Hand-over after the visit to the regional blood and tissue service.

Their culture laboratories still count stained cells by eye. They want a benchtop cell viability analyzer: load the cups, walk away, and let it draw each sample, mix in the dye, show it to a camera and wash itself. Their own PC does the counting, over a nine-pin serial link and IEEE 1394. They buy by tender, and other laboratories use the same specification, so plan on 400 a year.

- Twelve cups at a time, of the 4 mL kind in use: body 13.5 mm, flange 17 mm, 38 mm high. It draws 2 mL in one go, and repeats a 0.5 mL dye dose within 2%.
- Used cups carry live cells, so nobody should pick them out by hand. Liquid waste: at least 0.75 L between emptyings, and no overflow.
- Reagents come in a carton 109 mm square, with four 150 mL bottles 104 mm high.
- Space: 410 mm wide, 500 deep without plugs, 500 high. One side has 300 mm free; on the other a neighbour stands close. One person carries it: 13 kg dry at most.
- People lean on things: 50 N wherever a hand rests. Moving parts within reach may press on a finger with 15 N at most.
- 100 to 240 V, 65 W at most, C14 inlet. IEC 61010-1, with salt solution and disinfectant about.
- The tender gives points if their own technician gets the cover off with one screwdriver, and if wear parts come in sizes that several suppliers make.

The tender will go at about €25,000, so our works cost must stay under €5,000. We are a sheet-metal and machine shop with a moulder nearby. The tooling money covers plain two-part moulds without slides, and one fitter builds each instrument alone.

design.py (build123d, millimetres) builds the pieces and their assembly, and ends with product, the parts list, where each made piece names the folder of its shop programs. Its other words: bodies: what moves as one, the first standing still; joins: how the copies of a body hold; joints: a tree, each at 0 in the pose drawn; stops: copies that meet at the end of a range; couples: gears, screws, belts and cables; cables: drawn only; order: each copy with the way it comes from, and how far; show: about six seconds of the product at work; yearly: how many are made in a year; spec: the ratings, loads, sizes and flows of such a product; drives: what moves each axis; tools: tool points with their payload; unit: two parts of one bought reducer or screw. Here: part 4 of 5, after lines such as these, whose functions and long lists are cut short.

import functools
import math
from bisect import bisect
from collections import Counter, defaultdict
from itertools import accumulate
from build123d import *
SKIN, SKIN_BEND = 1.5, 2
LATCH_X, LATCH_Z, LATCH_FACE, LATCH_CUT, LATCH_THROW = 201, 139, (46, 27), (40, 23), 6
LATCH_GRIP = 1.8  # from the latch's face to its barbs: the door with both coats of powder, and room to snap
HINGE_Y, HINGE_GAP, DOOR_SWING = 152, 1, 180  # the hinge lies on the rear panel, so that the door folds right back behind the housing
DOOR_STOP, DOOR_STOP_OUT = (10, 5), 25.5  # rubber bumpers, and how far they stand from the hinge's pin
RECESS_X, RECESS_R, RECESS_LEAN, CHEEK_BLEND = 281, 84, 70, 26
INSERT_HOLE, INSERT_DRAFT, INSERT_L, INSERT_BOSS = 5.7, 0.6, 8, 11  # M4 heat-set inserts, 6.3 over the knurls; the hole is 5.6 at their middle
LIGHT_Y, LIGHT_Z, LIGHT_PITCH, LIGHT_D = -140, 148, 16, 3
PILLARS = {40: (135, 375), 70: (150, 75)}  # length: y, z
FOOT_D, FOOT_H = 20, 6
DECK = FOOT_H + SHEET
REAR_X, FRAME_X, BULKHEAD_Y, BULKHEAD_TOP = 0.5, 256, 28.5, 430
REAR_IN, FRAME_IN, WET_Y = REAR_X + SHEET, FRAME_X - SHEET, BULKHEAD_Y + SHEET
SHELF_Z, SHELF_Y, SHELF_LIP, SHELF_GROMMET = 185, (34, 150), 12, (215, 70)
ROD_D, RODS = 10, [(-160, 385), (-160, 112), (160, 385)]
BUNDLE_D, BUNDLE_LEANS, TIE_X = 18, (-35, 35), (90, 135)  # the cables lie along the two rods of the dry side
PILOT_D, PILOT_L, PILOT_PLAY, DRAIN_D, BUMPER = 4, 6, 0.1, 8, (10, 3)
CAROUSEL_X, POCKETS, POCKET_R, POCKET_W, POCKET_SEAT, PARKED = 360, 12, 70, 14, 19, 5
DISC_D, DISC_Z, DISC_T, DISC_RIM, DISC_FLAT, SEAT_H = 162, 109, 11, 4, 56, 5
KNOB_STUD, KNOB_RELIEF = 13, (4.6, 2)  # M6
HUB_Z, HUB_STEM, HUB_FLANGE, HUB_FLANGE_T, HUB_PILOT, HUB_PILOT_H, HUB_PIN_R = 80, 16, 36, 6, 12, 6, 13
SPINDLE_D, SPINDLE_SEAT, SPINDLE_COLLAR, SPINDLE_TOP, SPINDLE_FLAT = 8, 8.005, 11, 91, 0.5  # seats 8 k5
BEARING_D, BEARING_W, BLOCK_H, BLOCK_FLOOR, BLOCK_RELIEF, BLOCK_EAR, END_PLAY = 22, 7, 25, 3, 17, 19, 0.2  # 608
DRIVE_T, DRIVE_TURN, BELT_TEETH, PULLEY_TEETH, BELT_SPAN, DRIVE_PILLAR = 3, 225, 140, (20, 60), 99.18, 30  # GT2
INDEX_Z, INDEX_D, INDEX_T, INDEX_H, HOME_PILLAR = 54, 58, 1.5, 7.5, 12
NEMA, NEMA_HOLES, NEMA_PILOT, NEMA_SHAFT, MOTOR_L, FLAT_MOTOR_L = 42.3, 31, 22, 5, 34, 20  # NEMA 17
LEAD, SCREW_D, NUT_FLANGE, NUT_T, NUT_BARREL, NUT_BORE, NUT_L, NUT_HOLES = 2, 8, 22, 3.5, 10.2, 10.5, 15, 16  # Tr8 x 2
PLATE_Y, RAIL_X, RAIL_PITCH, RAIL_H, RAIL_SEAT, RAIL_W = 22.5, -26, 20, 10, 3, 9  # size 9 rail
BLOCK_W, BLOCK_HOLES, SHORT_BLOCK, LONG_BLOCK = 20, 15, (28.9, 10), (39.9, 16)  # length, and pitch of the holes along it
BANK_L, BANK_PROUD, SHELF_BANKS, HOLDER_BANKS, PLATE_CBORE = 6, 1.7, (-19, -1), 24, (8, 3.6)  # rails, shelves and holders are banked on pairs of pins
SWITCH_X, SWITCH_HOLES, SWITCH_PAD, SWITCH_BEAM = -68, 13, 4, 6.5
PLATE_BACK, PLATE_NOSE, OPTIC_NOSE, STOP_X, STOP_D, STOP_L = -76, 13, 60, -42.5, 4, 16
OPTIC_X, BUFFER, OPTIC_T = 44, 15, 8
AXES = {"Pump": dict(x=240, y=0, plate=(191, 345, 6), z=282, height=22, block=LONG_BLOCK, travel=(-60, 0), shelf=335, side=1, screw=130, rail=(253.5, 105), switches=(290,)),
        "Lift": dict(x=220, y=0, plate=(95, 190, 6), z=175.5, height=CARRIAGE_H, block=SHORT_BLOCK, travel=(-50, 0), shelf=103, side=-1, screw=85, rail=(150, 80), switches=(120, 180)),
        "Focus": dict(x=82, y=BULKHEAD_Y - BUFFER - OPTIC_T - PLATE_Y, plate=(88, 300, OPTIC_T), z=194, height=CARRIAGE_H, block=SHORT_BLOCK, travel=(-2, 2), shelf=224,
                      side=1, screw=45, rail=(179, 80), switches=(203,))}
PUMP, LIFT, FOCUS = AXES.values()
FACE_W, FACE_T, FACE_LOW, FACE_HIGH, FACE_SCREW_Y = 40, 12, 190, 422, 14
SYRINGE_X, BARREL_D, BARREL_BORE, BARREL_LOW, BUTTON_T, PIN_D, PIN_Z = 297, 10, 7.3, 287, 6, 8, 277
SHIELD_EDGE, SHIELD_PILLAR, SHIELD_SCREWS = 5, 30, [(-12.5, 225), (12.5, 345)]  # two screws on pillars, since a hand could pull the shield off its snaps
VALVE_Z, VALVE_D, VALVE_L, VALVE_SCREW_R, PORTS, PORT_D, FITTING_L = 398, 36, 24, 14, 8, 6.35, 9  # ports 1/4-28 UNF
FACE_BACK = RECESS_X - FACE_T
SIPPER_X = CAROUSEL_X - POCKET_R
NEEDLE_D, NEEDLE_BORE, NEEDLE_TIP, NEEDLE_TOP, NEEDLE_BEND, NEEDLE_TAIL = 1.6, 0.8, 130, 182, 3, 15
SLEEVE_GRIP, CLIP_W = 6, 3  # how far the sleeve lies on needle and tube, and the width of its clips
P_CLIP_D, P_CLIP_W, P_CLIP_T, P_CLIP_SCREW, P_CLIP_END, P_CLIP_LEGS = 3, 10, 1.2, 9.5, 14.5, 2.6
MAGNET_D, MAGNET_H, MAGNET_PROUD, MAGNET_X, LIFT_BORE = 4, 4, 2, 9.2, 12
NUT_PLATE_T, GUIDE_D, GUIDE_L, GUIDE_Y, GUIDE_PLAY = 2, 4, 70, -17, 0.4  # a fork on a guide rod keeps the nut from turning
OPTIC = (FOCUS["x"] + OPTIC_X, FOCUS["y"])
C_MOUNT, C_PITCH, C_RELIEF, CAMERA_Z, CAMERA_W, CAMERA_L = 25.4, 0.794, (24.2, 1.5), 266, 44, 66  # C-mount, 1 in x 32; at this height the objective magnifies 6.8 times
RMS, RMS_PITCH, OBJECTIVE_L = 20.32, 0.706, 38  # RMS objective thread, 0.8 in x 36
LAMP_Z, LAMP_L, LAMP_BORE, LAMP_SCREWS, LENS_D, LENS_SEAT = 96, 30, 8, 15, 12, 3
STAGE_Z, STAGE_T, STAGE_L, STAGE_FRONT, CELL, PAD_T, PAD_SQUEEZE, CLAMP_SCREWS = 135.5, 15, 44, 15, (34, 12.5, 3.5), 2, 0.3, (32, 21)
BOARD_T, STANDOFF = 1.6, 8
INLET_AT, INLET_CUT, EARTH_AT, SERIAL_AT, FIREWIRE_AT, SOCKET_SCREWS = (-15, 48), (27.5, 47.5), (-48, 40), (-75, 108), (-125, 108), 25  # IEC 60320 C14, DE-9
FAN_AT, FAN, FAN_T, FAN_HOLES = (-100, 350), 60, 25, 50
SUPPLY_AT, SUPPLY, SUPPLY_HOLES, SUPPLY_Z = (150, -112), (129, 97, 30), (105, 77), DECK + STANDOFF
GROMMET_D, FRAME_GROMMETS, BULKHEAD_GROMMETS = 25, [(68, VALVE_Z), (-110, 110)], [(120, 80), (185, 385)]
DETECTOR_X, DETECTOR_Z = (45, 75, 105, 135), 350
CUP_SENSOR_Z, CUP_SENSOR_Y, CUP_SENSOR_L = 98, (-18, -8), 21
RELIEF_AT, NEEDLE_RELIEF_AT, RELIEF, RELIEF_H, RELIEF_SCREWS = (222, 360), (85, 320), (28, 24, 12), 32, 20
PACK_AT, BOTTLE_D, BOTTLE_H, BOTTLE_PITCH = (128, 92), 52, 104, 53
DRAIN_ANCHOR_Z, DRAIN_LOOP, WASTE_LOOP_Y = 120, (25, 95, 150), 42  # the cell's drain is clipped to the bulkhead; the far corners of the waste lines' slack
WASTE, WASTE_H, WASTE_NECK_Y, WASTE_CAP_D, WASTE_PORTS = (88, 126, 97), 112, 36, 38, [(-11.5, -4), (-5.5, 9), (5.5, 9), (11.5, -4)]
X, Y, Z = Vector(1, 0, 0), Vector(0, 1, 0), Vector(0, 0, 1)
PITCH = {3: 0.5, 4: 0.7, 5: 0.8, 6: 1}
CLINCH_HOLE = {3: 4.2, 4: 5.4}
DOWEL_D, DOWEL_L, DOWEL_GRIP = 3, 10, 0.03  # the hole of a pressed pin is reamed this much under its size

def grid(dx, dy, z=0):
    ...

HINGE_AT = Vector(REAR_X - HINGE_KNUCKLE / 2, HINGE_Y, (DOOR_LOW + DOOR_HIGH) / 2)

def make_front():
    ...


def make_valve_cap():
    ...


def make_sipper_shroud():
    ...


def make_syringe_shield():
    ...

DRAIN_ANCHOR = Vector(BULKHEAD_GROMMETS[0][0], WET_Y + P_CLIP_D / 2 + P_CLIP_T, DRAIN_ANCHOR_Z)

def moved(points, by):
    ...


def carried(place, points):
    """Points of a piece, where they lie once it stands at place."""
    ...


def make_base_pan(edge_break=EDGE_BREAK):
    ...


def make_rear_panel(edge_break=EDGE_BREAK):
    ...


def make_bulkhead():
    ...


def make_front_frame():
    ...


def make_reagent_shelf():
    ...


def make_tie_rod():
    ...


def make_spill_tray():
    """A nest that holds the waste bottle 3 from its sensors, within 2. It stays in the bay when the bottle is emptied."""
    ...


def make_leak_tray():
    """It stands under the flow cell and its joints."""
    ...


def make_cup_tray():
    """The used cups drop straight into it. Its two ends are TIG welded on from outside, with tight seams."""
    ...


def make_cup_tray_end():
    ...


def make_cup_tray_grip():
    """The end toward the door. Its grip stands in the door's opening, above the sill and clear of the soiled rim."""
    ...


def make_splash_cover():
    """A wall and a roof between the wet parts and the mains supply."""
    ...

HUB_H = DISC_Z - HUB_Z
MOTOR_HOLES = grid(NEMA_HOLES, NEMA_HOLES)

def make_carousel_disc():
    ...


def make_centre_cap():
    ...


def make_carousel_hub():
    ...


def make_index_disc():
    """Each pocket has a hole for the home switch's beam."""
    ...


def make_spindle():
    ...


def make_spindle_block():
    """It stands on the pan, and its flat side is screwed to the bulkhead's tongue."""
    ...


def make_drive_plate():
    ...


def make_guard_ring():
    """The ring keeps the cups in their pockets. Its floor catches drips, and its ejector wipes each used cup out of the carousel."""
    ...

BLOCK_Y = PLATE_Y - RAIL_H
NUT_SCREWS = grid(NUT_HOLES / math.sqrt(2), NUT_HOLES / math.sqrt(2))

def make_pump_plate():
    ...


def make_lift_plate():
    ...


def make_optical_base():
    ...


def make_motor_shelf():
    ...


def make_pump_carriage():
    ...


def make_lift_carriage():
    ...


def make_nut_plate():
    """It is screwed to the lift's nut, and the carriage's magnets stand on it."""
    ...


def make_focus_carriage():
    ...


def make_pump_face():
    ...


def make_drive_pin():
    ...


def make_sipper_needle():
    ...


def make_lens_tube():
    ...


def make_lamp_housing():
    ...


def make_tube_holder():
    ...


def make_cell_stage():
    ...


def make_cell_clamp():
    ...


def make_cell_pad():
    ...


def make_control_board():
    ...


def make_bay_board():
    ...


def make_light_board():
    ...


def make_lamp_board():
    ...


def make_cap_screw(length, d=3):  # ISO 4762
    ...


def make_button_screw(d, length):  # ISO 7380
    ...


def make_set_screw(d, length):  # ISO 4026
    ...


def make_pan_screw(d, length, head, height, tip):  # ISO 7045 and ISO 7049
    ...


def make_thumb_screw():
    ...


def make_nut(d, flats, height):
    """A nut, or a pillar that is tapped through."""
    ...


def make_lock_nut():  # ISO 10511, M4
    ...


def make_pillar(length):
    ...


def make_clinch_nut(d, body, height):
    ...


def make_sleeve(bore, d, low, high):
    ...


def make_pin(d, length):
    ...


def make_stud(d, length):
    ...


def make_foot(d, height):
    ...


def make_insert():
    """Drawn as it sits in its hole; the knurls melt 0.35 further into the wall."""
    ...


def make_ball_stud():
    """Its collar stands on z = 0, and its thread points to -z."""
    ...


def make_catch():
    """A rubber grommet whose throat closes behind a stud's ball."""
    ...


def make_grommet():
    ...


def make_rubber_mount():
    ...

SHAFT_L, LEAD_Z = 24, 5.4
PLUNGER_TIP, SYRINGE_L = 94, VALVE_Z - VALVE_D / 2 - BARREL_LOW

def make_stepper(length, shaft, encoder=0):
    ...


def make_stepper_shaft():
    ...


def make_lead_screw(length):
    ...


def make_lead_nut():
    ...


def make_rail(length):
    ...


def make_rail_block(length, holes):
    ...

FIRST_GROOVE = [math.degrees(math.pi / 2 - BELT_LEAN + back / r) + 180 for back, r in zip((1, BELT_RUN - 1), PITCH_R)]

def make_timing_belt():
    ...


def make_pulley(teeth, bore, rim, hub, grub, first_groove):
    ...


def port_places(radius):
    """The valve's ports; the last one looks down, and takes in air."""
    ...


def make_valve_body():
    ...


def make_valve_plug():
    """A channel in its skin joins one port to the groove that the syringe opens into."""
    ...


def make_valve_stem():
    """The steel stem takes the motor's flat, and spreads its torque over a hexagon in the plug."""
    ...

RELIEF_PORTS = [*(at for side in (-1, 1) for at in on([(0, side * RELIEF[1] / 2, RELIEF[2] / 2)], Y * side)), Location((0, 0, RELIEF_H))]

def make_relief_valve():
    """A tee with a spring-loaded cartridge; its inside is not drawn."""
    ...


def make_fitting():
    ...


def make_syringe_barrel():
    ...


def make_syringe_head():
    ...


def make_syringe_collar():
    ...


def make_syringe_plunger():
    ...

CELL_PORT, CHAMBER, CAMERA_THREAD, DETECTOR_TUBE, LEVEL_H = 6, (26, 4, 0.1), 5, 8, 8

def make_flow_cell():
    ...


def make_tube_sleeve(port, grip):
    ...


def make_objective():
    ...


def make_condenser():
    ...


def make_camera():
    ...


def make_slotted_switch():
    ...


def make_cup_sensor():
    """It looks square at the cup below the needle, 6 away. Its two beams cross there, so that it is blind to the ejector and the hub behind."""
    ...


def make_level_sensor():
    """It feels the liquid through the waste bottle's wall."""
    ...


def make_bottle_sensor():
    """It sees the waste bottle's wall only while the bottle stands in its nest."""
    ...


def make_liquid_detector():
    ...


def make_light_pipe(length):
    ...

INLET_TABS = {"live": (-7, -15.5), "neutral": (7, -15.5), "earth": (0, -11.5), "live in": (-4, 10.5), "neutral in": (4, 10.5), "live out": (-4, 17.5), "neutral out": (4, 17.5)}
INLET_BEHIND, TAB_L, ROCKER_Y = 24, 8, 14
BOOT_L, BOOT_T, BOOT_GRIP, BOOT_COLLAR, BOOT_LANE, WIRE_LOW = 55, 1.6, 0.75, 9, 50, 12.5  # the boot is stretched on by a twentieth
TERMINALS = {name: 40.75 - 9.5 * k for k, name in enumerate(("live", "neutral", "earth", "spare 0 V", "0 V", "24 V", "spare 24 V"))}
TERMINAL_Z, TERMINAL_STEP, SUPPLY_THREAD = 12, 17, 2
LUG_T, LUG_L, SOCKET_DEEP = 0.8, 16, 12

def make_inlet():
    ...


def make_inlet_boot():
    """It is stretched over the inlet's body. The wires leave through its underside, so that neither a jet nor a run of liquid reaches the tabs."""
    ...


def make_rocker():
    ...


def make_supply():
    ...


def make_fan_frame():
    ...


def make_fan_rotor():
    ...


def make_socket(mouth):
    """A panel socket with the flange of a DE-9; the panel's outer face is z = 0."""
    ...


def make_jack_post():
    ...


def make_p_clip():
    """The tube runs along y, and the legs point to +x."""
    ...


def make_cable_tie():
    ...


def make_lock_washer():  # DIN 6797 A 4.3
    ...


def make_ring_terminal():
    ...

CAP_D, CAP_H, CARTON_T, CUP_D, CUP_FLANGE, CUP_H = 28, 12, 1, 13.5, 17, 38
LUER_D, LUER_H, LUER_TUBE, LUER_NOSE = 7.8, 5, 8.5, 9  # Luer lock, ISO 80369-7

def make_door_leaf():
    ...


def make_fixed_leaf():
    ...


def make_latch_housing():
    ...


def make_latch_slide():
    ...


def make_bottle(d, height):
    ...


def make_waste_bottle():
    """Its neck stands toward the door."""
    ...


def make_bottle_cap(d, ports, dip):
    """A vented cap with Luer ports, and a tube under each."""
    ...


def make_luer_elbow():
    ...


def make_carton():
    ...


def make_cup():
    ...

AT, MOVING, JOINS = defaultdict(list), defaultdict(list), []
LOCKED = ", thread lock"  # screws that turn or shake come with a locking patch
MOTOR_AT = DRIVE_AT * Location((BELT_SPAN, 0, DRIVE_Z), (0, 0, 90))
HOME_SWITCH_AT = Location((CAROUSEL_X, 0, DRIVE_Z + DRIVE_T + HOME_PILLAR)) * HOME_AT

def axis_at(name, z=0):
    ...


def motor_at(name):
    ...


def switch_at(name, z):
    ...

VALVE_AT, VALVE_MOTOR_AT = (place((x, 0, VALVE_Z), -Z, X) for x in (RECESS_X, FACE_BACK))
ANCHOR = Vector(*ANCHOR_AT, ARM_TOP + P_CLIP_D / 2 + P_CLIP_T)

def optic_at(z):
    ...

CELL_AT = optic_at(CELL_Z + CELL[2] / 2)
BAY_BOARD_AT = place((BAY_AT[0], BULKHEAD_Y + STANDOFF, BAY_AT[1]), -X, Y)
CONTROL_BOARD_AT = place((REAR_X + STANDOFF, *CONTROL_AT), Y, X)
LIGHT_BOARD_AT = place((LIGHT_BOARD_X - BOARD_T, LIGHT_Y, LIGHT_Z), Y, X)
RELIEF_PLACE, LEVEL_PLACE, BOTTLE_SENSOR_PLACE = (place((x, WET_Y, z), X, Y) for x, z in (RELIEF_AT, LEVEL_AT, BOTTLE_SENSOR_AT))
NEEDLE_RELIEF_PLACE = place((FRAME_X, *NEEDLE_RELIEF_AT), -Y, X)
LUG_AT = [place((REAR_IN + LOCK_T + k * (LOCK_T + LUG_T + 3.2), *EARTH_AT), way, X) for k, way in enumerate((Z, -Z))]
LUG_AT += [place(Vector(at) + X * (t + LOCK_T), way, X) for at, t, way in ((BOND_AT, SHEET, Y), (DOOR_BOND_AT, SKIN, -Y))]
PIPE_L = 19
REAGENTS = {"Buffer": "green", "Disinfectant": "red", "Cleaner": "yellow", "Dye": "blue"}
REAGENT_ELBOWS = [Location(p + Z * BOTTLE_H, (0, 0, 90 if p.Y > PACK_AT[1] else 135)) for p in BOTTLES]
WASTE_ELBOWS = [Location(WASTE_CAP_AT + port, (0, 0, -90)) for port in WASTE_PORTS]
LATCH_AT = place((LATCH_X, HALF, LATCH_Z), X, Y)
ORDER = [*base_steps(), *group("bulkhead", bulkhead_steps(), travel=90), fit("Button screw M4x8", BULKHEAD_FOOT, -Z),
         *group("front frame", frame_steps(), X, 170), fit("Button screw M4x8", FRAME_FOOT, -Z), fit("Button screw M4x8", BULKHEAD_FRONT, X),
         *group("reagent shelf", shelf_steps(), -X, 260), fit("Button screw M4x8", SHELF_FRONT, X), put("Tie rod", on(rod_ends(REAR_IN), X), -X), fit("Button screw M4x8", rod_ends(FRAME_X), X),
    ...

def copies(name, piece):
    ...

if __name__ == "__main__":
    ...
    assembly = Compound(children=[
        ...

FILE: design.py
        *copies("Front", make_front()),  # Front
        *copies("Valve cap", make_valve_cap()),  # Valve cap
        *copies("Sipper shroud", make_sipper_shroud()),  # Sipper shroud
        *copies("Syringe shield", make_syringe_shield()),  # Syringe shield
        *copies("Base pan", make_base_pan()),  # Base pan
        *copies("Rear panel", make_rear_panel()),  # Rear panel
        *copies("Bulkhead", make_bulkhead()),  # Bulkhead
        *copies("Front frame", make_front_frame()),  # Front frame
        *copies("Reagent shelf", make_reagent_shelf()),  # Reagent shelf
        *copies("Tie rod", make_tie_rod()),  # Tie rod
        *copies("Spill tray", make_spill_tray()),  # Spill tray
        *copies("Leak tray", make_leak_tray()),  # Leak tray
        *copies("Cup tray", make_cup_tray()),  # Cup tray
        *copies("Cup tray end", make_cup_tray_end()),  # Cup tray end
        *copies("Cup tray grip", make_cup_tray_grip()),  # Cup tray grip
        *copies("Splash cover", make_splash_cover()),  # Splash cover
        *copies("Carousel disc", make_carousel_disc()),  # Carousel disc
        *copies("Centre cap", make_centre_cap()),  # Centre cap
        *copies("Carousel hub", make_carousel_hub()),  # Carousel hub
        *copies("Index disc", make_index_disc()),  # Index disc
        *copies("Spindle", make_spindle()),  # Spindle
        *copies("Spindle block", make_spindle_block()),  # Spindle block
        *copies("Drive plate", make_drive_plate()),  # Drive plate
        *copies("Guard ring", make_guard_ring()),  # Guard ring
        *copies("Pump plate", make_pump_plate()),  # Pump plate
        *copies("Lift plate", make_lift_plate()),  # Lift plate
        *copies("Optical base", make_optical_base()),  # Optical base
        *copies("Motor shelf", make_motor_shelf()),  # Motor shelf
        *copies("Pump carriage", make_pump_carriage()),  # Pump carriage
        *copies("Lift carriage", make_lift_carriage()),  # Lift carriage
        *copies("Focus carriage", make_focus_carriage()),  # Focus carriage
        *copies("Pump face", make_pump_face()),  # Pump face
        *copies("Drive pin", make_drive_pin()),  # Drive pin
        *copies("Sipper needle", make_sipper_needle()),  # Sipper needle
        *copies("Nut plate", make_nut_plate()),  # Nut plate
        *copies("Lens tube", make_lens_tube()),  # Lens tube
        *copies("Lamp housing", make_lamp_housing()),  # Lamp housing
        *copies("Tube holder", make_tube_holder()),  # Tube holder
        *copies("Cell stage", make_cell_stage()),  # Cell stage
        *copies("Cell clamp", make_cell_clamp()),  # Cell clamp
        *copies("Cell pad", make_cell_pad()),  # Cell pad
        *copies("Control board", make_control_board()),  # Control board
        *copies("Bay board", make_bay_board()),  # Bay board
        *copies("Light board", make_light_board()),  # Light board
        *copies("Lamp board", make_lamp_board()),  # Lamp board
        *copies("Pump motor", make_stepper(MOTOR_L, SCREW_D)),  # Pump motor
        *copies("Pump lead screw", make_lead_screw(PUMP["screw"])),  # Pump lead screw
        *copies("Pump nut", make_lead_nut()),  # Pump nut
        *copies("Pump rail", make_rail(PUMP["rail"][1])),  # Pump rail
        *copies("Pump rail block", make_rail_block(*PUMP["block"])),  # Pump rail block
        *copies("Lift motor", make_stepper(MOTOR_L, SCREW_D)),  # Lift motor
        *copies("Lift lead screw", make_lead_screw(LIFT["screw"])),  # Lift lead screw
        *copies("Lift nut", make_lead_nut()),  # Lift nut
        *copies("Lift rail", make_rail(LIFT["rail"][1])),  # Lift rail
        *copies("Lift rail block", make_rail_block(*LIFT["block"])),  # Lift rail block
        *copies("Focus motor", make_stepper(MOTOR_L, SCREW_D)),  # Focus motor
        *copies("Focus lead screw", make_lead_screw(FOCUS["screw"])),  # Focus lead screw
        *copies("Focus nut", make_lead_nut()),  # Focus nut
        *copies("Focus rail", make_rail(FOCUS["rail"][1])),  # Focus rail
        *copies("Focus rail block", make_rail_block(*FOCUS["block"])),  # Focus rail block
        *copies("Carousel motor", make_stepper(FLAT_MOTOR_L, NEMA_SHAFT)),  # Carousel motor
        *copies("Carousel motor shaft", make_stepper_shaft()),  # Carousel motor shaft
        *copies("Valve motor", make_stepper(MOTOR_L, NEMA_SHAFT, 12)),  # Valve motor
        *copies("Valve motor shaft", make_stepper_shaft()),  # Valve motor shaft
        *copies("Motor pulley", make_pulley(PULLEY_TEETH[0], NEMA_SHAFT, 16, 16, 3, FIRST_GROOVE[0] - 90)),  # Motor pulley
        *copies("Spindle pulley", make_pulley(PULLEY_TEETH[1], SPINDLE_D, 42, 20, 4, FIRST_GROOVE[1] + DRIVE_TURN - PARKED)),  # Spindle pulley
        *copies("Timing belt", make_timing_belt()),  # Timing belt
        *copies("Bearing inner ring", make_sleeve(SPINDLE_D, 12.5, 0, BEARING_W)),  # Bearing inner ring
        *copies("Bearing outer ring", make_sleeve(12.6, BEARING_D, 0, BEARING_W)),  # Bearing outer ring
        *copies("Valve body", make_valve_body()),  # Valve body
        *copies("Valve plug", make_valve_plug()),  # Valve plug
        *copies("Valve stem", make_valve_stem()),  # Valve stem
        *copies("Relief valve", make_relief_valve()),  # Relief valve
        *copies("Fitting", make_fitting()),  # Fitting
        *copies("Syringe barrel", make_syringe_barrel()),  # Syringe barrel
        *copies("Syringe head", make_syringe_head()),  # Syringe head
        *copies("Syringe collar", make_syringe_collar()),  # Syringe collar
        *copies("Syringe plunger", make_syringe_plunger()),  # Syringe plunger
        *copies("Plunger screw", make_thumb_screw()),  # Plunger screw
        *copies("Needle sleeve", make_tube_sleeve(NEEDLE_D, SLEEVE_GRIP)),  # Needle sleeve
        *copies("Needle clip", make_sleeve(3.4, 4.4, 0, CLIP_W)),  # Needle clip
        *copies("Tube anchor", make_p_clip()),  # Tube anchor
        *copies("Lift magnet", make_sleeve(0, MAGNET_D, 0, MAGNET_H)),  # Lift magnet
        *copies("Guide rod", make_pin(GUIDE_D, GUIDE_L)),  # Guide rod
        *copies("Flow cell", make_flow_cell()),  # Flow cell
        *copies("Cell sleeve", make_tube_sleeve(3, CELL_PORT - 1)),  # Cell sleeve
        *copies("Sleeve clamp", make_sleeve(4.8, 6, 0, 3)),  # Sleeve clamp
        *copies("Objective", make_objective()),  # Objective
        *copies("Condenser", make_condenser()),  # Condenser
        *copies("Camera", make_camera()),  # Camera
        *copies("Slotted switch", make_slotted_switch()),  # Slotted switch
        *copies("Cup sensor", make_cup_sensor()),  # Cup sensor
        *copies("Level sensor", make_level_sensor()),  # Level sensor
        *copies("Bottle sensor", make_bottle_sensor()),  # Bottle sensor
        *copies("Liquid detector", make_liquid_detector()),  # Liquid detector
        *copies("Light pipe", make_light_pipe(PIPE_L)),  # Light pipe
        *copies("Mains inlet", make_inlet()),  # Mains inlet
        *copies("Mains rocker", make_rocker()),  # Mains rocker
        *copies("Inlet boot", make_inlet_boot()),  # Inlet boot
        *copies("Power supply", make_supply()),  # Power supply
        *copies("Fan frame", make_fan_frame()),  # Fan frame
        *copies("Fan rotor", make_fan_rotor()),  # Fan rotor
        *copies("Serial socket", make_socket((13, 6))),  # Serial socket
        *copies("Camera socket", make_socket((11, 5.4))),  # Camera socket
        *copies("Jack post", make_jack_post()),  # Jack post
        *copies("Cable tie", make_cable_tie()),  # Cable tie
        *copies("Ring terminal", make_ring_terminal()),  # Ring terminal
        *copies("Lock washer", make_lock_washer()),  # Lock washer
        *copies("Fixed leaf", make_fixed_leaf()),  # Fixed leaf
        *copies("Door leaf", make_door_leaf()),  # Door leaf
        *copies("Latch housing", make_latch_housing()),  # Latch housing
        *copies("Latch slide", make_latch_slide()),  # Latch slide
        *copies("Reagent carton", make_carton()),  # Reagent carton
        *copies("Reagent bottle", make_bottle(BOTTLE_D, BOTTLE_H)),  # Reagent bottle
        *copies("Buffer cap", make_bottle_cap(CAP_D, [(0, 0)], BOTTLE_H - 3)),  # Buffer cap
        *copies("Disinfectant cap", make_bottle_cap(CAP_D, [(0, 0)], BOTTLE_H - 3)),  # Disinfectant cap
        *copies("Cleaner cap", make_bottle_cap(CAP_D, [(0, 0)], BOTTLE_H - 3)),  # Cleaner cap
        *copies("Dye cap", make_bottle_cap(CAP_D, [(0, 0)], BOTTLE_H - 3)),  # Dye cap
        *copies("Waste cap", make_bottle_cap(WASTE_CAP_D, WASTE_PORTS, CAP_H)),  # Waste cap
        *copies("Luer elbow", make_luer_elbow()),  # Luer elbow
        *copies("Waste bottle", make_waste_bottle()),  # Waste bottle
        *copies("Used cup", make_cup()),  # Used cup
        *copies("Foot", make_foot(FOOT_D, FOOT_H)),  # Foot
        *copies("Tray stop", make_foot(*BUMPER)),  # Tray stop
        *copies("Door stop", make_foot(*DOOR_STOP)),  # Door stop
        *copies("Grommet", make_grommet()),  # Grommet
        *copies("Stud catch", make_catch()),  # Stud catch
        *copies("Ball stud", make_ball_stud()),  # Ball stud
        *copies("Rubber mount", make_rubber_mount()),  # Rubber mount
        *copies("Sensor pillar", make_nut(3, 5.5, HOME_PILLAR)),  # Sensor pillar
        *copies("Drive pillar", make_nut(4, 7, BLOCK_H)),  # Drive pillar
        *copies("Pillar 30", make_pillar(30)),  # Pillar 30
        *copies("Pillar 40", make_pillar(40)),  # Pillar 40
        *copies("Pillar 70", make_pillar(70)),  # Pillar 70

        *copies("Cover screw", make_pan_screw(4, 8, 8, 3.1, (3.1, 0.5))),  # Cover screw
        *copies("Tapping screw", make_pan_screw(2.9, 9.5, 5.5, 2.4, (0.6, 2.3))),  # Tapping screw
        *copies("Button screw M3x12", make_button_screw(3, 12)),  # Button screw M3x12
        *copies("Button screw M3x6", make_button_screw(3, 6)),  # Button screw M3x6
        *copies("Button screw M3x6" + LOCKED, make_button_screw(3, 6)),  # Button screw M3x6, thread lock
        *copies("Button screw M4x6", make_button_screw(4, 6)),  # Button screw M4x6
        *copies("Button screw M4x8", make_button_screw(4, 8)),  # Button screw M4x8
        *copies("Button screw M4x8" + LOCKED, make_button_screw(4, 8)),  # Button screw M4x8, thread lock
        *copies("Button screw M4x12", make_button_screw(4, 12)),  # Button screw M4x12
        *copies("Button screw M4x35", make_button_screw(4, 35)),  # Button screw M4x35
        *copies("Cap screw M3x8", make_cap_screw(8)),  # Cap screw M3x8
        *copies("Cap screw M3x8" + LOCKED, make_cap_screw(8)),  # Cap screw M3x8, thread lock
        *copies("Cap screw M3x12" + LOCKED, make_cap_screw(12)),  # Cap screw M3x12, thread lock
        *copies("Cap screw M3x16", make_cap_screw(16)),  # Cap screw M3x16
        *copies("Cap screw M3x20" + LOCKED, make_cap_screw(20)),  # Cap screw M3x20, thread lock
        *copies("Cap screw M3x25" + LOCKED, make_cap_screw(25)),  # Cap screw M3x25, thread lock
        *copies("Cap screw M3x30", make_cap_screw(30)),  # Cap screw M3x30
        *copies("Cap screw M4x45", make_cap_screw(45, 4)),  # Cap screw M4x45
        *copies("Set screw M3x4" + LOCKED, make_set_screw(3, 4)),  # Set screw M3x4, thread lock
        *copies("Set screw M4x5", make_set_screw(4, 5)),  # Set screw M4x5
        *copies("Set screw M4x5" + LOCKED, make_set_screw(4, 5)),  # Set screw M4x5, thread lock
        *copies("Nut M3", make_nut(3, 5.5, 2.4)),  # Nut M3
        *copies("Nut M4", make_nut(4, 7, 3.2)),  # Nut M4
        *copies("Lock nut M4", make_lock_nut()),  # Lock nut M4
        *copies("Clinch nut M3", make_clinch_nut(3, 6.3, 1.5)),  # Clinch nut M3
        *copies("Clinch nut M4", make_clinch_nut(4, 7.9, 2)),  # Clinch nut M4
        *copies("Standoff", make_sleeve(3, CLINCH_HOLE[3], 0, STANDOFF)),  # Standoff
        *copies("Supply spacer", make_sleeve(3.1, CLINCH_HOLE[3], 0, SUPPLY_Z - FOOT_H)),  # Supply spacer
        *copies("Pilot pin", make_stud(PILOT_D, PILOT_L)),  # Pilot pin
        *copies("Earth stud", make_stud(4, 12)),  # Earth stud
        *copies("Door earth stud", make_stud(4, 12)),  # Door earth stud
        *copies("Insert", make_insert()),  # Insert
        *copies("Stop pin", make_pin(STOP_D, STOP_L)),  # Stop pin
        *copies("Dowel pin", make_pin(DOWEL_D, DOWEL_L)),  # Dowel pin
        *copies("Banking pin", make_pin(DOWEL_D, BANK_L)),  # Banking pin
    ])


# ---- Cables and tubes

# The control board's sockets, from the board's middle
SOCKETS = {"valve motor": (52, 64), "pump motor": (52, 40), "focus motor": (52, 16), "lift motor": (52, -20), "carousel motor": (52, -44),
           **{f"detector {k + 1}": (-53, 68 - 12 * k) for k in range(4)}, "pump home": (-53, 20),
           "focus home": (-53, -14), "lift top": (-53, -26), "lift bottom": (-53, -38), "cup": (-53, -50), "carousel home": (-53, -62), "waste level": (-30, -37),
           "waste bottle": (-30, -49), "fan": (-40, 77), "bay lights": (-22, 77), "encoder": (0, 77), "supply": (36, -76), "lamp": (14, -77), "serial": (-10, -77), "front lights": (-34, -77)}
BAY_SOCKET, LIGHT_SOCKET, LAMP_SOCKET = (-42, 0), (15, 0), (0, -20)
BUNDLES = [["detector 4", "detector 3", "detector 2", "detector 1", "encoder", "pump home", "bay lights", "camera", "pump motor", "valve motor"],
           ["carousel motor", "waste level", "cup", "carousel home", "lift bottom", "lift motor", "lamp", "lift top", "waste bottle"]]
TUBE = 1.6


def run(d, finish, *corners, tail=()):
    """A cable along straight runs, with bends of a little over three diameters. tail: further points, each with its body and heading."""
    corners = [Vector(p) for p in corners]
    ways = [(b - a).normalized() for a, b in zip(corners, corners[1:])]
    points = [(corners[0], ways[0])]
    for corner, a, b in zip(corners[1:], ways, ways[1:]):
        lead = 3.2 * d * math.tan(math.radians(a.get_angle(b)) / 2)
        points += [(corner - a * lead, a), (corner + b * lead, b)]
    points = [("frame", p, way) for p, way in points + [(corners[-1], ways[-1])]] + list(tail)
    return {"d": d, "finish": finish, "through": [[body, [round(c, 2) for c in p], [round(c, 3) for c in way]] for body, p, way in points]}


def socket(name, lane):
    """Where a cable starts on the control board, and its first corner, that far forward."""
    _, y, z = carried(CONTROL_BOARD_AT, [(*SOCKETS[name], 0)])[0]
    return (REAR_X + STANDOFF + BOARD_T, y, z), (lane, y, z)


def along_rod(name, *xs):
    """Corners of a cable where it lies in a rod's bundle, five to a layer."""
    rod = next(k for k, names in enumerate(BUNDLES) if name in names)
    layer, row = divmod(BUNDLES[rod].index(name), 5)
    out = Y.rotate(Axis.X, BUNDLE_LEANS[rod] + (row - 2) * (30 - 8 * layer)) * (ROD_D / 2 + 1.6 + 3 * layer)
    return [Vector(x, *RODS[rod]) + out for x in xs]


def from_dry_side(d, finish, name, lane, y, end):
    """From the control board along its rod, across to y, and into a part that faces the dry side."""
    return run(d, finish, *socket(name, lane), *along_rod(name, lane, end[0]), (end[0], y, end[2]), end)


def to_focus(d, finish, name, lane, y, end):
    """The short way from the control board to the optical base."""
    return run(d, finish, *socket(name, lane), (lane, y, end[2]), (end[0], y, end[2]), end)


def through_frame(name, lane, dy, dz):
    """From the control board along the lower rod, and through the lower grommet of the front frame."""
    y, z = FRAME_GROMMETS[1][0] + dy, FRAME_GROMMETS[1][1] + dz
    return *socket(name, lane), *along_rod(name, lane, FRAME_X - 85), (FRAME_X - 25, y, z), (FRAME_X + 11, y, z)


def through_bulkhead(name, lane, dx, dz):
    """From the control board along the upper rod, and through the upper grommet of the bulkhead."""
    x, z = BULKHEAD_GROMMETS[1][0] + dx, BULKHEAD_GROMMETS[1][1] + dz
    return *socket(name, lane), *along_rod(name, lane, x), (x, 0, z), (x, WET_Y + 16, z)


def motor_socket(at, length=MOTOR_L, out=0):
    return carried(at, [(0, 2 - NEMA / 2 - out, LEAD_Z - length)])[0]


def switch_lead(name, z):
    return carried(switch_at(name, z), [(0, 0, 2 * SWITCH_BEAM)])[0]


def tab(name, x=REAR_X + INLET_BEHIND + TAB_L):
    return (x, INLET_AT[0] - INLET_TABS[name][0], INLET_AT[1] + INLET_TABS[name][1])


def terminal(name, x=SUPPLY_AT[0] - SUPPLY[0] / 2):
    return (x, SUPPLY_AT[1] + TERMINALS[name], SUPPLY_Z + TERMINAL_Z)


def lug(k, out=0):
    return carried(LUG_AT[k], [(LUG_L + out, 0, 2.15)])[0]


def out_of_boot(name):
    """From a tab of the inlet, down through the boot's opening. Each wire is lowest there, so that no drop runs along it."""
    return tab(name), tab(name, BOOT_LANE), (*tab(name, BOOT_LANE)[:2], WIRE_LOW)


def mains_wires():
    earth = "yellow green plastic"
    wires = [run(2.4, earth, *out_of_boot("earth"), (36, -38, WIRE_LOW), (36, -38, 82), lug(0, 26), lug(0)),
             run(2.4, earth, lug(1), lug(1, 9), (50, EARTH_AT[0], 15), terminal("earth", 50), terminal("earth")),
             run(2.4, earth, lug(2), lug(2, 10), Vector(lug(2, 10)) + (7, 0, -15), Vector(lug(2, 10)) + (7, 0, -22),  # runs along the hinge, so that the door only twists it
                 tail=[("door", Vector(lug(3, 10)) + (4, 0, 11), -Z), ("door", lug(3), Y)])]
    for pole, colour, lane, y in (("live", "brown", 68, -11), ("neutral", "blue", 62, -32)):
        wires += [run(2.4, colour + " plastic", tab(pole), tab(pole, 44), tab(pole + " in", 44), tab(pole + " in")),
                  run(2.4, colour + " plastic", *out_of_boot(pole + " out"), (lane, y, WIRE_LOW), terminal(pole, lane), terminal(pole))]
    for pole, colour, side in (("0 V", "black", 2), ("24 V", "red", -2)):
        wires.append(run(2, colour + " plastic", *moved(socket("supply", 72), Y * side), terminal(pole, 72), terminal(pole)))
    return wires


def harness():
    motor, sensor = "black plastic", "grey plastic"
    (way_x, way_z), light_way = BULKHEAD_GROMMETS[0], (FRAME_GROMMETS[1][0] - 2, FRAME_GROMMETS[1][1] + 4)
    wires = [from_dry_side(3, motor, "valve motor", 36, -45, motor_socket(VALVE_MOTOR_AT)), from_dry_side(3, motor, "pump motor", 42, -45, motor_socket(motor_at("Pump"))),
             to_focus(3, motor, "focus motor", 48, -60, motor_socket(motor_at("Focus"))), from_dry_side(3, motor, "lift motor", 42, -52, motor_socket(motor_at("Lift"))),
             run(3, motor, *through_frame("carousel motor", 36, 4, -4), motor_socket(MOTOR_AT, FLAT_MOTOR_L, 13), motor_socket(MOTOR_AT, FLAT_MOTOR_L)),
             from_dry_side(2.5, sensor, "encoder", 44, -36, (FACE_BACK - MOTOR_L - 6, -14, VALVE_Z + 5)),
             from_dry_side(3, sensor, "pump home", 56, -70, switch_lead("Pump", PUMP["switches"][0])),
             to_focus(3, sensor, "focus home", 32, -32, switch_lead("Focus", FOCUS["switches"][0])),
             from_dry_side(3, sensor, "lift top", 56, -70, switch_lead("Lift", LIFT["switches"][1])),
             from_dry_side(3, sensor, "lift bottom", 52, -70, switch_lead("Lift", LIFT["switches"][0])),
             run(2, sensor, *through_frame("cup", 48, 4, 3), (FRAME_X + 11, -80, CUP_SENSOR_Z), (FRAME_X + 11, -3, CUP_SENSOR_Z)),
             run(3, sensor, *through_frame("carousel home", 44, -2, -4), (FRAME_X + 11, -100, 72), (FRAME_X + 11, -15, 72), *carried(HOME_SWITCH_AT, [(-30, 0, 8), (-4, 0, 8)])),
             # The front comes with this lead on its board. It is not tied, and its loop lets the front come 150 forward before it is unplugged at the control board
             run(2.5, sensor, *socket("front lights", 100), (100, -125, 260), (140, -125, 260), (140, *light_way), (FRAME_X + 11, *light_way), (335, -107, LIGHT_Z),
                 *carried(LIGHT_BOARD_AT, [(33, 0, 18), (*LIGHT_SOCKET, 18), (*LIGHT_SOCKET, BOARD_T)])),
             *(run(2, sensor, *socket(name, lane), *along_rod(name, lane, lane + 46), (way_x - 6, -60, z), (way_x - 6, WET_Y + 5, z), *carried(at, [(32, side, 5), (10, side, 5)]))
               for name, lane, z, at, side in (("waste level", 64, way_z + 3, LEVEL_PLACE, 5), ("waste bottle", 70, way_z - 0.5, BOTTLE_SENSOR_PLACE, -5))),
             run(2, sensor, *socket("lamp", 60), *along_rod("lamp", 60, OPTIC[0]), *carried(optic_at(LAMP_Z), [(0, -45, 22), (*LAMP_SOCKET, 22), (*LAMP_SOCKET, 0)])),
             *(run(1.2, colour + " plastic", *moved([*socket("fan", 34), (34, -148, 310), (REAR_IN + 8, FAN_AT[0], 310), (REAR_IN + 8, FAN_AT[0], FAN_AT[1] - FAN / 2)], Y * side))
               for colour, side in (("red", -1.25), ("black", 1.25))),
             run(2.5, sensor, *socket("serial", 30), (30, *SERIAL_AT), (REAR_X + SOCKET_DEEP, *SERIAL_AT)),
             run(4.5, motor, (*OPTIC, CAMERA_Z + CAMERA_L - 2), (*OPTIC, 360), *along_rod("camera", OPTIC[0], 70), (70, *FIREWIRE_AT), (REAR_X + SOCKET_DEEP, *FIREWIRE_AT)),
             run(3, sensor, *through_bulkhead("bay lights", 38, 4, 0), *carried(BAY_BOARD_AT, [(-99, 0, 12), (*BAY_SOCKET, 12), (*BAY_SOCKET, BOARD_T)]))]
    for k, x in enumerate(DETECTOR_X):
        z = BULKHEAD_GROMMETS[1][1] + 4.5 - 3 * k
        wires.append(run(2, sensor, *through_bulkhead(f"detector {k + 1}", 42 + 3 * k, -2, 4.5 - 3 * k), (x - 3.5, WET_Y + 16, z), (x - 3.5, WET_Y + 4, DETECTOR_Z + 18), (x - 3.5, WET_Y + 4, DETECTOR_Z + 8)))
    return wires


def from_valve(port, x):
    """Out of a fitting, and back through the front's window to x."""
    start, corner = (Vector((VALVE_AT * port_places(VALVE_D / 2 + out)[port]).position) for out in (FITTING_L - 1, FITTING_L + 5.3))
    return start, corner, (x, corner.Y, corner.Z)


def from_relief(port, out, at=RELIEF_PLACE):
    return [(at * RELIEF_PORTS[port] * Location((0, 0, FITTING_L + step))).position for step in (-1, out)]


def into_elbow(at, lead):
    return carried(at, [(LUER_NOSE + lead, 0, LUER_TUBE), (LUER_NOSE - 3, 0, LUER_TUBE)])


def tubes():
    """All joints but the flow cell's lie in the wet bay or ahead of the frame. The four waste lines let the bottle come out of the bay coupled."""
    (wet_y, wet_z), (way_x, way_z), (down_x, down_y) = FRAME_GROMMETS[0], BULKHEAD_GROMMETS[0], SHELF_GROMMET
    cell_end, over, lane, bow = CELL[0] / 2 + CELL_PORT, FACE_HIGH + 11, WET_Y + RELIEF[2] / 2, SHELF_Y[1] + 10
    lines = []
    for k, (colour, x, elbow) in enumerate(zip(REAGENTS.values(), DETECTOR_X, REAGENT_ELBOWS)):  # each has a loop, so that the pack is coupled outside the bay
        y, z, turn, clip = wet_y + 3 * (k % 2), wet_z - 4.5 + 3 * k, 266 + k, WET_Y + DETECTOR_TUBE
        climb, (corner, end) = [(turn, wet_y - 25, over - 3)] if k == 3 else [], into_elbow(elbow, 15)
        lines.append(run(TUBE, colour + " plastic tube", *from_valve(k, turn), *climb, (turn, y, z), (x, y, z), (x, clip, DETECTOR_Z + 25), (x, clip, DETECTOR_Z - 16),
                         (corner[0], bow, DETECTOR_Z - 16), (corner[0], bow, corner[2]), *[corner] * (corner[1] < PACK_AT[1]), end))
    clear, (loop_x, loop_y, loop_z) = "white plastic tube", DRAIN_LOOP
    relief_end, valve_end, needle_end, cell_drain = (into_elbow(at, at.position.Y - LUER_NOSE - y) for at, y in zip(WASTE_ELBOWS, [WASTE_LOOP_Y] * 3 + [loop_y]))
    inlet, drain = from_relief(0, 17, NEEDLE_RELIEF_PLACE), from_relief(2, 6, NEEDLE_RELIEF_PLACE)
    return lines + [
        run(TUBE, clear, *from_valve(4, 265), (265, -20, over), (265, wet_y - 4, over), (265, wet_y - 4, wet_z + 3), (down_x - 4, wet_y - 4, wet_z + 3), (down_x - 4, down_y - 4, 170),
            (valve_end[0][0], down_y - 4, 170), *valve_end),
        run(TUBE, clear, *from_valve(5, 262), (262, -32, over - 4), (262, wet_y - 6, over - 4), (262, wet_y - 6, wet_z - 2), (RELIEF_AT[0], wet_y - 6, wet_z - 2), *from_relief(0, 15)[::-1]),
        run(TUBE, clear, *from_relief(1, 15), (down_x + 4, down_y - 4, 230), (down_x + 4, down_y - 4, 158), (way_x + 5, lane, 158), (way_x + 5, lane, way_z), (way_x + 5, 10, way_z),
            *carried(CELL_AT, [(49, 0, way_z - CELL_AT.position.Z), (49, 0, 0), (cell_end, 0, 0)])),
        run(TUBE, clear, *from_relief(2, 7), (down_x + 2, down_y + 5, 230), (down_x + 2, down_y + 5, 164), (relief_end[0][0], down_y + 5, 164), *relief_end),
        run(TUBE, clear, *carried(CELL_AT, [(-cell_end, 0, 0), (-35, 0, 0), (-35, 0, way_z - 4 - CELL_AT.position.Z)]), (way_x, 10, way_z - 4), (way_x, lane, way_z - 4), DRAIN_ANCHOR - Z * P_CLIP_W,
            (way_x, DRAIN_ANCHOR.Y, loop_z), (loop_x, lane, loop_z), DRAIN_LOOP, (cell_drain[0][0], loop_y, loop_z), *cell_drain),
        run(TUBE, clear, *from_valve(6, 265), (265, -RELIEF[1], inlet[1].Z), *inlet[::-1]),
        run(TUBE, clear, *drain, drain[1] + Z * 25, (275, wet_y + 6.5, wet_z), (down_x - 4, wet_y + 6.5, wet_z), (down_x - 4, down_y + 5, 174), (needle_end[0][0], down_y + 5, 174), *needle_end),
        run(TUBE, clear, *from_relief(1, 145, NEEDLE_RELIEF_PLACE),  # hangs in a loop, so that the sipper can travel
            tail=[("sipper", ANCHOR + Y * SLEEVE_GRIP, -Y), ("sipper", ANCHOR - Y * SLEEVE_GRIP, -Y), ("sipper", (ANCHOR.X + 5, 0, NEEDLE_TOP), X),
                  ("sipper", (SIPPER_X - NEEDLE_TAIL, 0, NEEDLE_TOP), X)])]


# ---- The product

SHEET_ALLOY, BAR_ALLOY, STAINLESS = "aluminium 5052-H32", "aluminium 6061-T6", "stainless steel 304"
GREY_PAINT, POD_GREY = "#8d939c paint", "#8e9092 plastic"


def thread(male, d, start, end, pitch=None):
    return {"male": male, "d": d, "pitch": pitch or PITCH[d], "from": list(start), "to": list(end)}


def tapped(d, points, depth):
    return [thread(False, d, p, (p[0], p[1], p[2] + depth)) for p in points]


def made(name, material, finish=None, folder=None, **words):
    return {name: {"folder": folder or name.lower().replace(" ", "_"), "material": material, "finish": finish or material, **words}}


def bought(what, material, finish, grams, *threads, **words):
    return {"bought": what, "material": material, "finish": finish, "grams": grams, **({"threads": list(threads)} if threads else {}), **words}


def axis_pieces(name):
    length, rail_l, block = AXES[name]["screw"], AXES[name]["rail"][1], AXES[name]["block"]
    kind, rating, grams = ("long", 2.55, 26) if block == LONG_BLOCK else ("standard", 1.86, 16)
    drive, rail = f"lead screw stepper motor 17 x 34, 0.26 N m, 1.3 A, Tr8 x 2, {length} long", f"profile rail and carriage miniature 9, {kind}, {rail_l} long, {rating} kN"
    return {f"{name} motor": bought(drive, "laminated steel", "black paint", 214, *tapped(3, MOTOR_HOLES, -4.5)),
            f"{name} lead screw": bought(drive, STAINLESS, "rolled steel", round(0.35 * length), thread(True, SCREW_D, (0, 0, 3), (0, 0, length), LEAD)),
            f"{name} nut": bought(drive, "brass", "brass", 14, thread(False, SCREW_D, (0, 0, -5), (0, 0, NUT_L - 5), LEAD), *tapped(3, NUT_SCREWS, -NUT_T)),
            f"{name} rail": bought(rail, "bearing steel", "ground steel", round(0.38 * rail_l)),
            f"{name} rail block": bought(rail, "bearing steel", "ground steel", grams, *tapped(3, grid(block[1], BLOCK_HOLES, RAIL_H), -3))}


def bottle_cap(what, colour, grams, d, ports):
    return bought(what, "PP", f"{colour} plastic", grams, thread(False, d - 3, (0, 0, -CAP_H), (0, 0, -1.5), 3), *(thread(True, LUER_D, (*p, 0), (*p, LUER_H), 2.5) for p in ports))


def port_thread(port):
    return thread(False, PORT_D, port.position, (port * Location((0, 0, -5))).position, 0.907)


CAROUSEL_MOTOR, VALVE_MOTOR = "stepper motor NEMA 17 x 20, 0.14 N m, 1 A", "stepper motor NEMA 17 x 34, 0.26 N m, 1.3 A, with encoder"
VALVE, SYRINGE = "8-port distribution valve, PTFE plug on a stainless stem, in PCTFE, ports 1/4-28", "glass syringe 2.5 mL, 60 mm stroke, 1/4-28"
INLET, FAN_NAME = "mains entry module: C14 inlet, fuse T 2 A and two-pole rocker switch, snap-in", "axial fan 60 x 60 x 25, 24 V 2 W, 38 m3/h"
HINGE, LATCH = "piano hinge 40 x 1.2, 240 long, staggered holes every 60", f"flush slide latch, snap-in, spring loaded, 46 x 27, grip {SKIN} to {LATCH_GRIP}"
NECK = CAP_D - 3
PIECES = {
    **made("Cover", SHEET_ALLOY, GREY_PAINT), **made("Door", SHEET_ALLOY, GREY_PAINT), **made("Front", "ABS V0", "#e2e3e4 plastic"),
    **made("Valve cap", "ABS V0", POD_GREY), **made("Sipper shroud", "ABS V0", POD_GREY), **made("Syringe shield", "PETG", "clear"),
    **{k: v for name in ("Base pan", "Rear panel", "Bulkhead", "Front frame", "Reagent shelf", "Drive plate", "Splash cover") for k, v in made(name, SHEET_ALLOY, "aluminium").items()},
    **made("Spill tray", "HDPE", "white plastic"), **made("Leak tray", "HDPE", "white plastic"), **made("Cell clamp", STAINLESS), **made("Cell pad", "silicone", "red rubber"),
    **made("Cup tray", STAINLESS), **made("Cup tray end", STAINLESS), **made("Cup tray grip", STAINLESS),
    **made("Carousel disc", "acetal (POM)", POD_GREY), **made("Guard ring", "PBT-GF30", "#c9cacb plastic"),
    **made("Centre cap", BAR_ALLOY, "polished aluminium", threads=[thread(True, 6, (0, 0, -2), (0, 0, -KNOB_STUD))]),
    **made("Carousel hub", BAR_ALLOY, "aluminium", threads=[thread(False, 6, (0, 0, HUB_H + HUB_PILOT_H), (0, 0, HUB_H + HUB_PILOT_H - 11))]),
    **made("Drive pin", "stainless steel 303"), **made("Nut plate", "stainless steel 430"),
    **{k: v for name in ("Tie rod", "Index disc", "Spindle block", "Pump plate", "Lift plate", "Motor shelf", "Pump carriage", "Lift carriage", "Pump face") for k, v in made(name, BAR_ALLOY, "aluminium").items()},
    **{k: v for name in ("Optical base", "Focus carriage", "Lens tube", "Lamp housing", "Tube holder", "Cell stage") for k, v in made(name, BAR_ALLOY, "black anodised aluminium").items()},
    **made("Spindle", "stainless steel 303"), **made("Sipper needle", "stainless steel 316"),
    **{k: v for name in ("Control board", "Bay board", "Light board", "Lamp board") for k, v in made(name, "FR4", "green plastic").items()},
    **axis_pieces("Pump"), **axis_pieces("Lift"), **axis_pieces("Focus"),
    "Carousel motor": bought(CAROUSEL_MOTOR, "laminated steel", "black paint", 135, *tapped(3, MOTOR_HOLES, -4.5)), "Carousel motor shaft": bought(CAROUSEL_MOTOR, "steel", "ground steel", 5),
    "Valve motor": bought(VALVE_MOTOR, "laminated steel", "black paint", 235, *tapped(3, MOTOR_HOLES, -4.5)), "Valve motor shaft": bought(VALVE_MOTOR, "steel", "ground steel", 5),
    "Motor pulley": bought("timing pulley GT2, 20 teeth, 6 mm belt, bore 5", "aluminium 6061", "aluminium", 6, thread(False, 3, (2.5, 0, 3.5), (8, 0, 3.5))),
    "Spindle pulley": bought("timing pulley GT2, 60 teeth, 6 mm belt, bore 8", "aluminium 6061", "aluminium", 30, thread(False, 4, (4, 0, 3.5), (10, 0, 3.5))),
    "Timing belt": bought("timing belt GT2, 6 wide, endless, 280 long, 140 teeth", "rubber", "black rubber", 2.1),
    "Bearing inner ring": {"bought": "BEARING 608"}, "Bearing outer ring": {"bought": "BEARING 608"},
    "Valve body": bought(VALVE, "PCTFE", "white plastic", 44, *map(port_thread, port_places(VALVE_D / 2) + [Location((VALVE_D / 2, 0, SYRINGE_X - RECESS_X), (0, 90, 0))])),
    "Valve plug": bought(VALVE, "PTFE", "white plastic", 4), "Valve stem": bought(VALVE, "stainless steel 316", "stainless steel", 2.8),
    "Relief valve": bought("pressure relief valve on a tee, opens at 2 bar, ports 1/4-28", "PEEK", "beige plastic", 13, *map(port_thread, RELIEF_PORTS)),  # at full speed the cell takes 0.8 bar, the needle 0.3
    "Lift magnet": {"bought": "MAGNET 4x4"}, "Guide rod": bought("ground rod 4 h6 x 70, ends chamfered", "stainless steel 303", "stainless steel", 6.9),
    "Needle clip": bought("spring hose clip 3.4", "stainless spring steel", "stainless steel", 0.1),
    "Tube anchor": bought("nylon P-clip 3 mm, 10 wide, M4, black", "PA6", "black plastic", 0.5, flexible=True),
    "Fitting": bought("finger-tight tube fitting 1/4-28 for 1.6 mm tube, with PTFE washer", "PEEK", "beige plastic", 0.7, thread(True, PORT_D, (0, 0, 2), (0, 0, -5), 0.907)),
    "Syringe barrel": bought(SYRINGE, "borosilicate glass", "clear", 7), "Syringe collar": bought(SYRINGE, "stainless steel 316", "stainless steel", 1.3),
    "Syringe head": bought(SYRINGE, "stainless steel 316", "stainless steel", 8, thread(True, PORT_D, (0, 0, SYRINGE_L - 1), (0, 0, SYRINGE_L + 5), 0.907)),
    "Syringe plunger": bought(SYRINGE, "stainless steel 316", "stainless steel", 17),
    "Plunger screw": bought("knurled thumb screw M3 x 11", "stainless steel 303", "stainless steel", 2.5, thread(True, 3, (0, 0, 0), (0, 0, -11))),
    "Needle sleeve": bought("silicone tube sleeve, bore 1.3, 12 long", "silicone", "white rubber", 0.1),  # the sleeves are stretched on by a fifth, and drawn as fitted
    "Flow cell": bought("quartz flow cell, 0.1 mm deep, 34 x 12.5 x 3.5", "quartz glass", "clear", 4.5),
    "Cell sleeve": bought("silicone reducing sleeve, bores 2.5 and 1.3, 10 long", "silicone", "white rubber", 0.2), "Sleeve clamp": bought("spring hose clip 4.8", "stainless spring steel", "stainless steel", 0.2),
    "Objective": bought("microscope objective 10x, RMS thread", "brass", "chrome", 60, thread(True, RMS, (0, 0, 0), (0, 0, 4.5), RMS_PITCH)),
    "Condenser": bought("plano-convex lens 12, f 15", "glass", "clear", 0.9),
    "Camera": bought("CCD camera 1394 x 1040, C-mount, IEEE 1394, bus powered 3 W", "aluminium", "dark blue paint", 120, thread(False, C_MOUNT, (0, 0, 0), (0, 0, CAMERA_THREAD), C_PITCH)),
    "Slotted switch": bought("slotted optical home switch, 5 mm gap, 5 V", "PBT", "black plastic", 2),
    "Cup sensor": bought("convergent-beam optical sensor for clear objects, 2 to 10 mm, 5 V, open collector", "PBT", "black plastic", 4),
    "Bottle sensor": bought("convergent-beam optical sensor, flat, 1 to 8 mm, 5 V, open collector", "PBT", "black plastic", 4),
    "Level sensor": bought("capacitive liquid level sensor, 5 V, open collector, 10 mm reach", "PBT", "black plastic", 5),
    "Liquid detector": bought("optical liquid detector for 1.6 mm tube, 5 V", "PC", "black plastic", 3), "Light pipe": bought("press-in light pipe 3 x 19 with crush ribs", "PC", "dark green plastic", 0.2),
    "Mains inlet": bought(INLET, "PA6", "black plastic", 27), "Mains rocker": bought(INLET, "PC", "black plastic", 1.5),
    "Inlet boot": bought("insulating boot for a mains entry module 27 x 47, wire exit below, UL 94 V-0", "rubber CR", "black rubber", 20),
    "Power supply": bought("enclosed power supply 24 V 108 W, 4.5 A, 129 x 97 x 30", "aluminium", "aluminium", 340, *tapped(3, grid(*SUPPLY_HOLES), SUPPLY_THREAD)),  # no screw may enter it deeper
    "Fan frame": bought(FAN_NAME, "PBT", "black plastic", 38), "Fan rotor": bought(FAN_NAME, "PBT", "dark grey plastic", 26),
    "Serial socket": bought("DE-9 panel socket", "zinc steel", "zinc steel", 7), "Camera socket": bought("IEEE 1394 panel socket", "zinc steel", "zinc steel", 7),
    "Jack post": bought("D-sub jack post M3 x 6, 5 across flats", "brass", "nickel", 1, thread(True, 3, (0, 0, 0), (0, 0, -6)), thread(False, 3, (0, 0, 5), (0, 0, 1))),
    "Cable tie": bought("cable tie 2.5 x 100, nylon, 80 N", "PA66", "white plastic", 0.3, flexible=True),
    "Ring terminal": bought("crimp ring terminal M4, 0.5-1.5 mm2", "copper", "tin", 0.7), "Lock washer": bought("toothed lock washer DIN 6797 A 4.3", "spring steel", "zinc steel", 0.12),
    "Fixed leaf": bought(HINGE, STAINLESS, "stainless steel", 68), "Door leaf": bought(HINGE, STAINLESS, "stainless steel", 56),
    "Latch housing": bought(LATCH, "PA6", "black plastic", 7), "Latch slide": bought(LATCH, "PA6", "black plastic", 4),
    "Reagent carton": bought("reagent pack carton", "card", "white card", 30),
    "Reagent bottle": bought("reagent bottle 150 mL", "HDPE", "white plastic", 17, thread(True, NECK, (0, 0, BOTTLE_H - CAP_H), (0, 0, BOTTLE_H - 1.5), 3)),
    "Waste bottle": bought("waste bottle 1 L, oblong", "HDPE", "white plastic", 58, thread(True, WASTE_CAP_D - 3, (0, WASTE_NECK_Y, WASTE_H - CAP_H), (0, WASTE_NECK_Y, WASTE_H - 1.5), 3)),
    **{f"{name} cap": bottle_cap("vented bottle cap 28 with dip tube and Luer port", colour, 3, CAP_D, [(0, 0)]) for name, colour in REAGENTS.items()},
    "Waste cap": bottle_cap("vented bottle cap 38 with four Luer ports", "white", 4, WASTE_CAP_D, WASTE_PORTS),
    "Luer elbow": bought("Luer lock elbow with swivel nut, for 1.6 mm tube", "PP", "white plastic", 0.4, thread(False, LUER_D, (0, 0, 0.5), (0, 0, LUER_H), 2.5)),
    "Used cup": bought("sample cup 4 mL", "PS", "clear", 1.4, prop=True),
    "Ball stud": bought("ball stud 6, M4 x 6, 7 across flats, with locking patch", "stainless steel 303", "stainless steel", 2.5, thread(True, 4, (0, 0, 0), (0, 0, -6))),
    "Stud catch": bought("ball stud grommet for a 6 ball, hole 9, 3 mm wall, 15 N to pull out", "rubber EPDM", "black rubber", 0.6),
    "Pilot pin": bought("self-clinching pilot pin 4 x 6, flush head", "stainless steel 303", "stainless steel", 0.6),  # head and clinch groove lie in the sheet, and are not drawn
    "Supply spacer": bought("self-clinching standoff, unthreaded, bore 3.1, 10 long", "zinc steel", "zinc steel", 0.5),
    "Foot": {"bought": "FOOT 20x6"}, "Tray stop": {"bought": "FOOT 10x3"}, "Door stop": {"bought": "FOOT 10x5"},
    "Grommet": bought("push-in rubber grommet, hole 25, bore 19, for 2 mm sheet", "rubber", "black rubber", 3),
    "Rubber mount": bought("anti-vibration mount 15 x 15, M4 male and female", "rubber", "black rubber", 8, thread(False, 4, (0, 0, 0), (0, 0, 5.5)), thread(True, 4, (0, 0, BUFFER), (0, 0, BUFFER + 10))),
    "Sensor pillar": bought("hexagon standoff M3 x 12, female-female, 5.5 across flats", "brass", "nickel", 2, thread(False, 3, (0, 0, 0), (0, 0, HOME_PILLAR))),
    "Drive pillar": bought("hexagon standoff M4 x 25, female-female, 7 across flats", "brass", "nickel", 6.5, thread(False, 4, (0, 0, 0), (0, 0, BLOCK_H))),
    **{f"Pillar {length}": bought(f"male-female hexagon standoff M4 x {length} + 6, 7 across flats", "brass", "nickel", length / 3, thread(False, 4, (0, 0, 0), (0, 0, 9)),
                                  thread(True, 4, (0, 0, length), (0, 0, length + 6))) for length in (SHIELD_PILLAR, *PILLARS)},
    "Cover screw": {"bought": "ISO7045 M4x8", "finish": "stainless steel"}, "Tapping screw": {"bought": "TAPPING 2.9x9.5"},
    **{name: {"bought": f"{standard} {name.removesuffix(LOCKED).split()[-1]}", "finish": "stainless steel"} for name in AT for kind, standard in
       (("Button screw", "ISO7380"), ("Cap screw", "ISO4762"), ("Set screw", "ISO4026"), ("Nut M", "ISO4032"), ("Lock nut", "ISO10511"),
        ("Clinch nut", "CLINCH")) if name.startswith(kind)},
    "Standoff": {"bought": "STANDOFF M3x8"}, "Earth stud": {"bought": "STUD M4x12"},

    "Door earth stud": {"bought": "STUD M4x12", "finish": GREY_PAINT},  # painted with the door, its thread masked
    "Insert": bought("heat-set insert M4 x 8, 6.3 over the knurls, for a 5.6 hole", "brass", "brass", 1, thread(False, 4, (0, 0, 0), (0, 0, -INSERT_L))),
    "Stop pin": {"bought": "ISO2338 4x16"}, "Dowel pin": {"bought": "ISO2338 3x10"}, "Banking pin": {"bought": "ISO2338 3x6"}}
SLIDES = {"syringe": "Pump", "sipper": "Lift", "focus": "Focus"}
SLIDE_BODIES, SLIDE_SPEEDS = {"syringe": "syringe", "sipper": "sipper", "focus": "objective"}, {"syringe": 12.5, "sipper": 20, "focus": 2}
STOP_PINS = {"sipper": 1, "syringe": 3, "focus": 5}


def joint(name, kind, moves, at, axis, on_body="frame", **words):
    return {"name": name, "type": kind, "on": on_body, "moves": moves, "at": list(at), "axis": list(axis), **words}


product = {
    "name": "Benchtop cell viability analyzer",
    "yearly": 400,
    "pieces": PIECES,
    "bodies": {"frame": ["Base pan-1"], **MOVING},
    "joins": JOINS,
    "joints": [joint("carousel", "hinge", "carousel", (CAROUSEL_X, 0, DECK + BLOCK_H / 2), Z), joint("carousel rotor", "hinge", "carousel rotor", MOTOR_AT.position, Z),
               joint("valve", "hinge", "valve plug", VALVE_AT.position, X),
               *(joint(slide, "slide", SLIDE_BODIES[slide], (axis_at(name, AXES[name]["z"]) * Location((RAIL_X, BLOCK_Y))).position, Z, range=list(AXES[name]["travel"])) for slide, name in SLIDES.items()),
               *(joint(f"{name.lower()} screw", "hinge", f"{name.lower()} screw", motor_at(name).position, Z) for name in AXES),
               joint("door", "hinge", "door", HINGE_AT, Z, range=[0, DOOR_SWING], after={"latch": -LATCH_THROW}),
               joint("latch", "slide", "latch", LATCH_AT.position, X, "door", range=[-LATCH_THROW, 0], holds_by=["Latch slide-1", "Latch housing-1"])],  # a spring inside the latch holds it out
    "stops": [*({"joint": slide, "at": end, "between": [f"{name} carriage-1", f"Stop pin-{STOP_PINS[slide] + k}"]} for slide, name in SLIDES.items() for k, end in enumerate(AXES[name]["travel"])),
              {"joint": "door", "at": 0, "between": ["Door-1", "Front frame-1"]}, {"joint": "door", "at": DOOR_SWING, "between": ["Door-1", "Door stop-1"]},
              *({"joint": "latch", "at": end, "between": ["Latch slide-1", "Latch housing-1"]} for end in (-LATCH_THROW, 0))],
    "couples": [{"follows": "carousel rotor", "drive": "carousel", "between": ["Motor pulley-1", "Spindle pulley-1"], "belt": "Timing belt-1"},
                *({"follows": f"{name.lower()} screw", "drive": slide, "ratio": -360 / LEAD, "between": [f"{name} lead screw-1", f"{name} nut-1"], "unit": True} for slide, name in SLIDES.items())],
    "drives": [{"joint": "carousel", "by": ["Carousel motor-1", "Carousel motor shaft-1"], "rated": 0.2, "peak": 0.38, "speed": 90},
               {"joint": "valve", "by": ["Valve motor-1", "Valve motor shaft-1"], "rated": 0.13, "peak": 0.24, "speed": 240},
               *({"joint": slide, "by": [f"{name} motor-1", f"{name} lead screw-1"], "rated": 80, "peak": 120, "speed": SLIDE_SPEEDS[slide]} for slide, name in SLIDES.items())],
    "tools": [{"on": "Sipper needle-1", "at": [SIPPER_X, 0, NEEDLE_TIP], "payload_kg": 0.003}, {"on": "Carousel disc-1", "at": [CAROUSEL_X + POCKET_R - 11, 0, DISC_Z + DISC_T], "payload_kg": 0.05}],
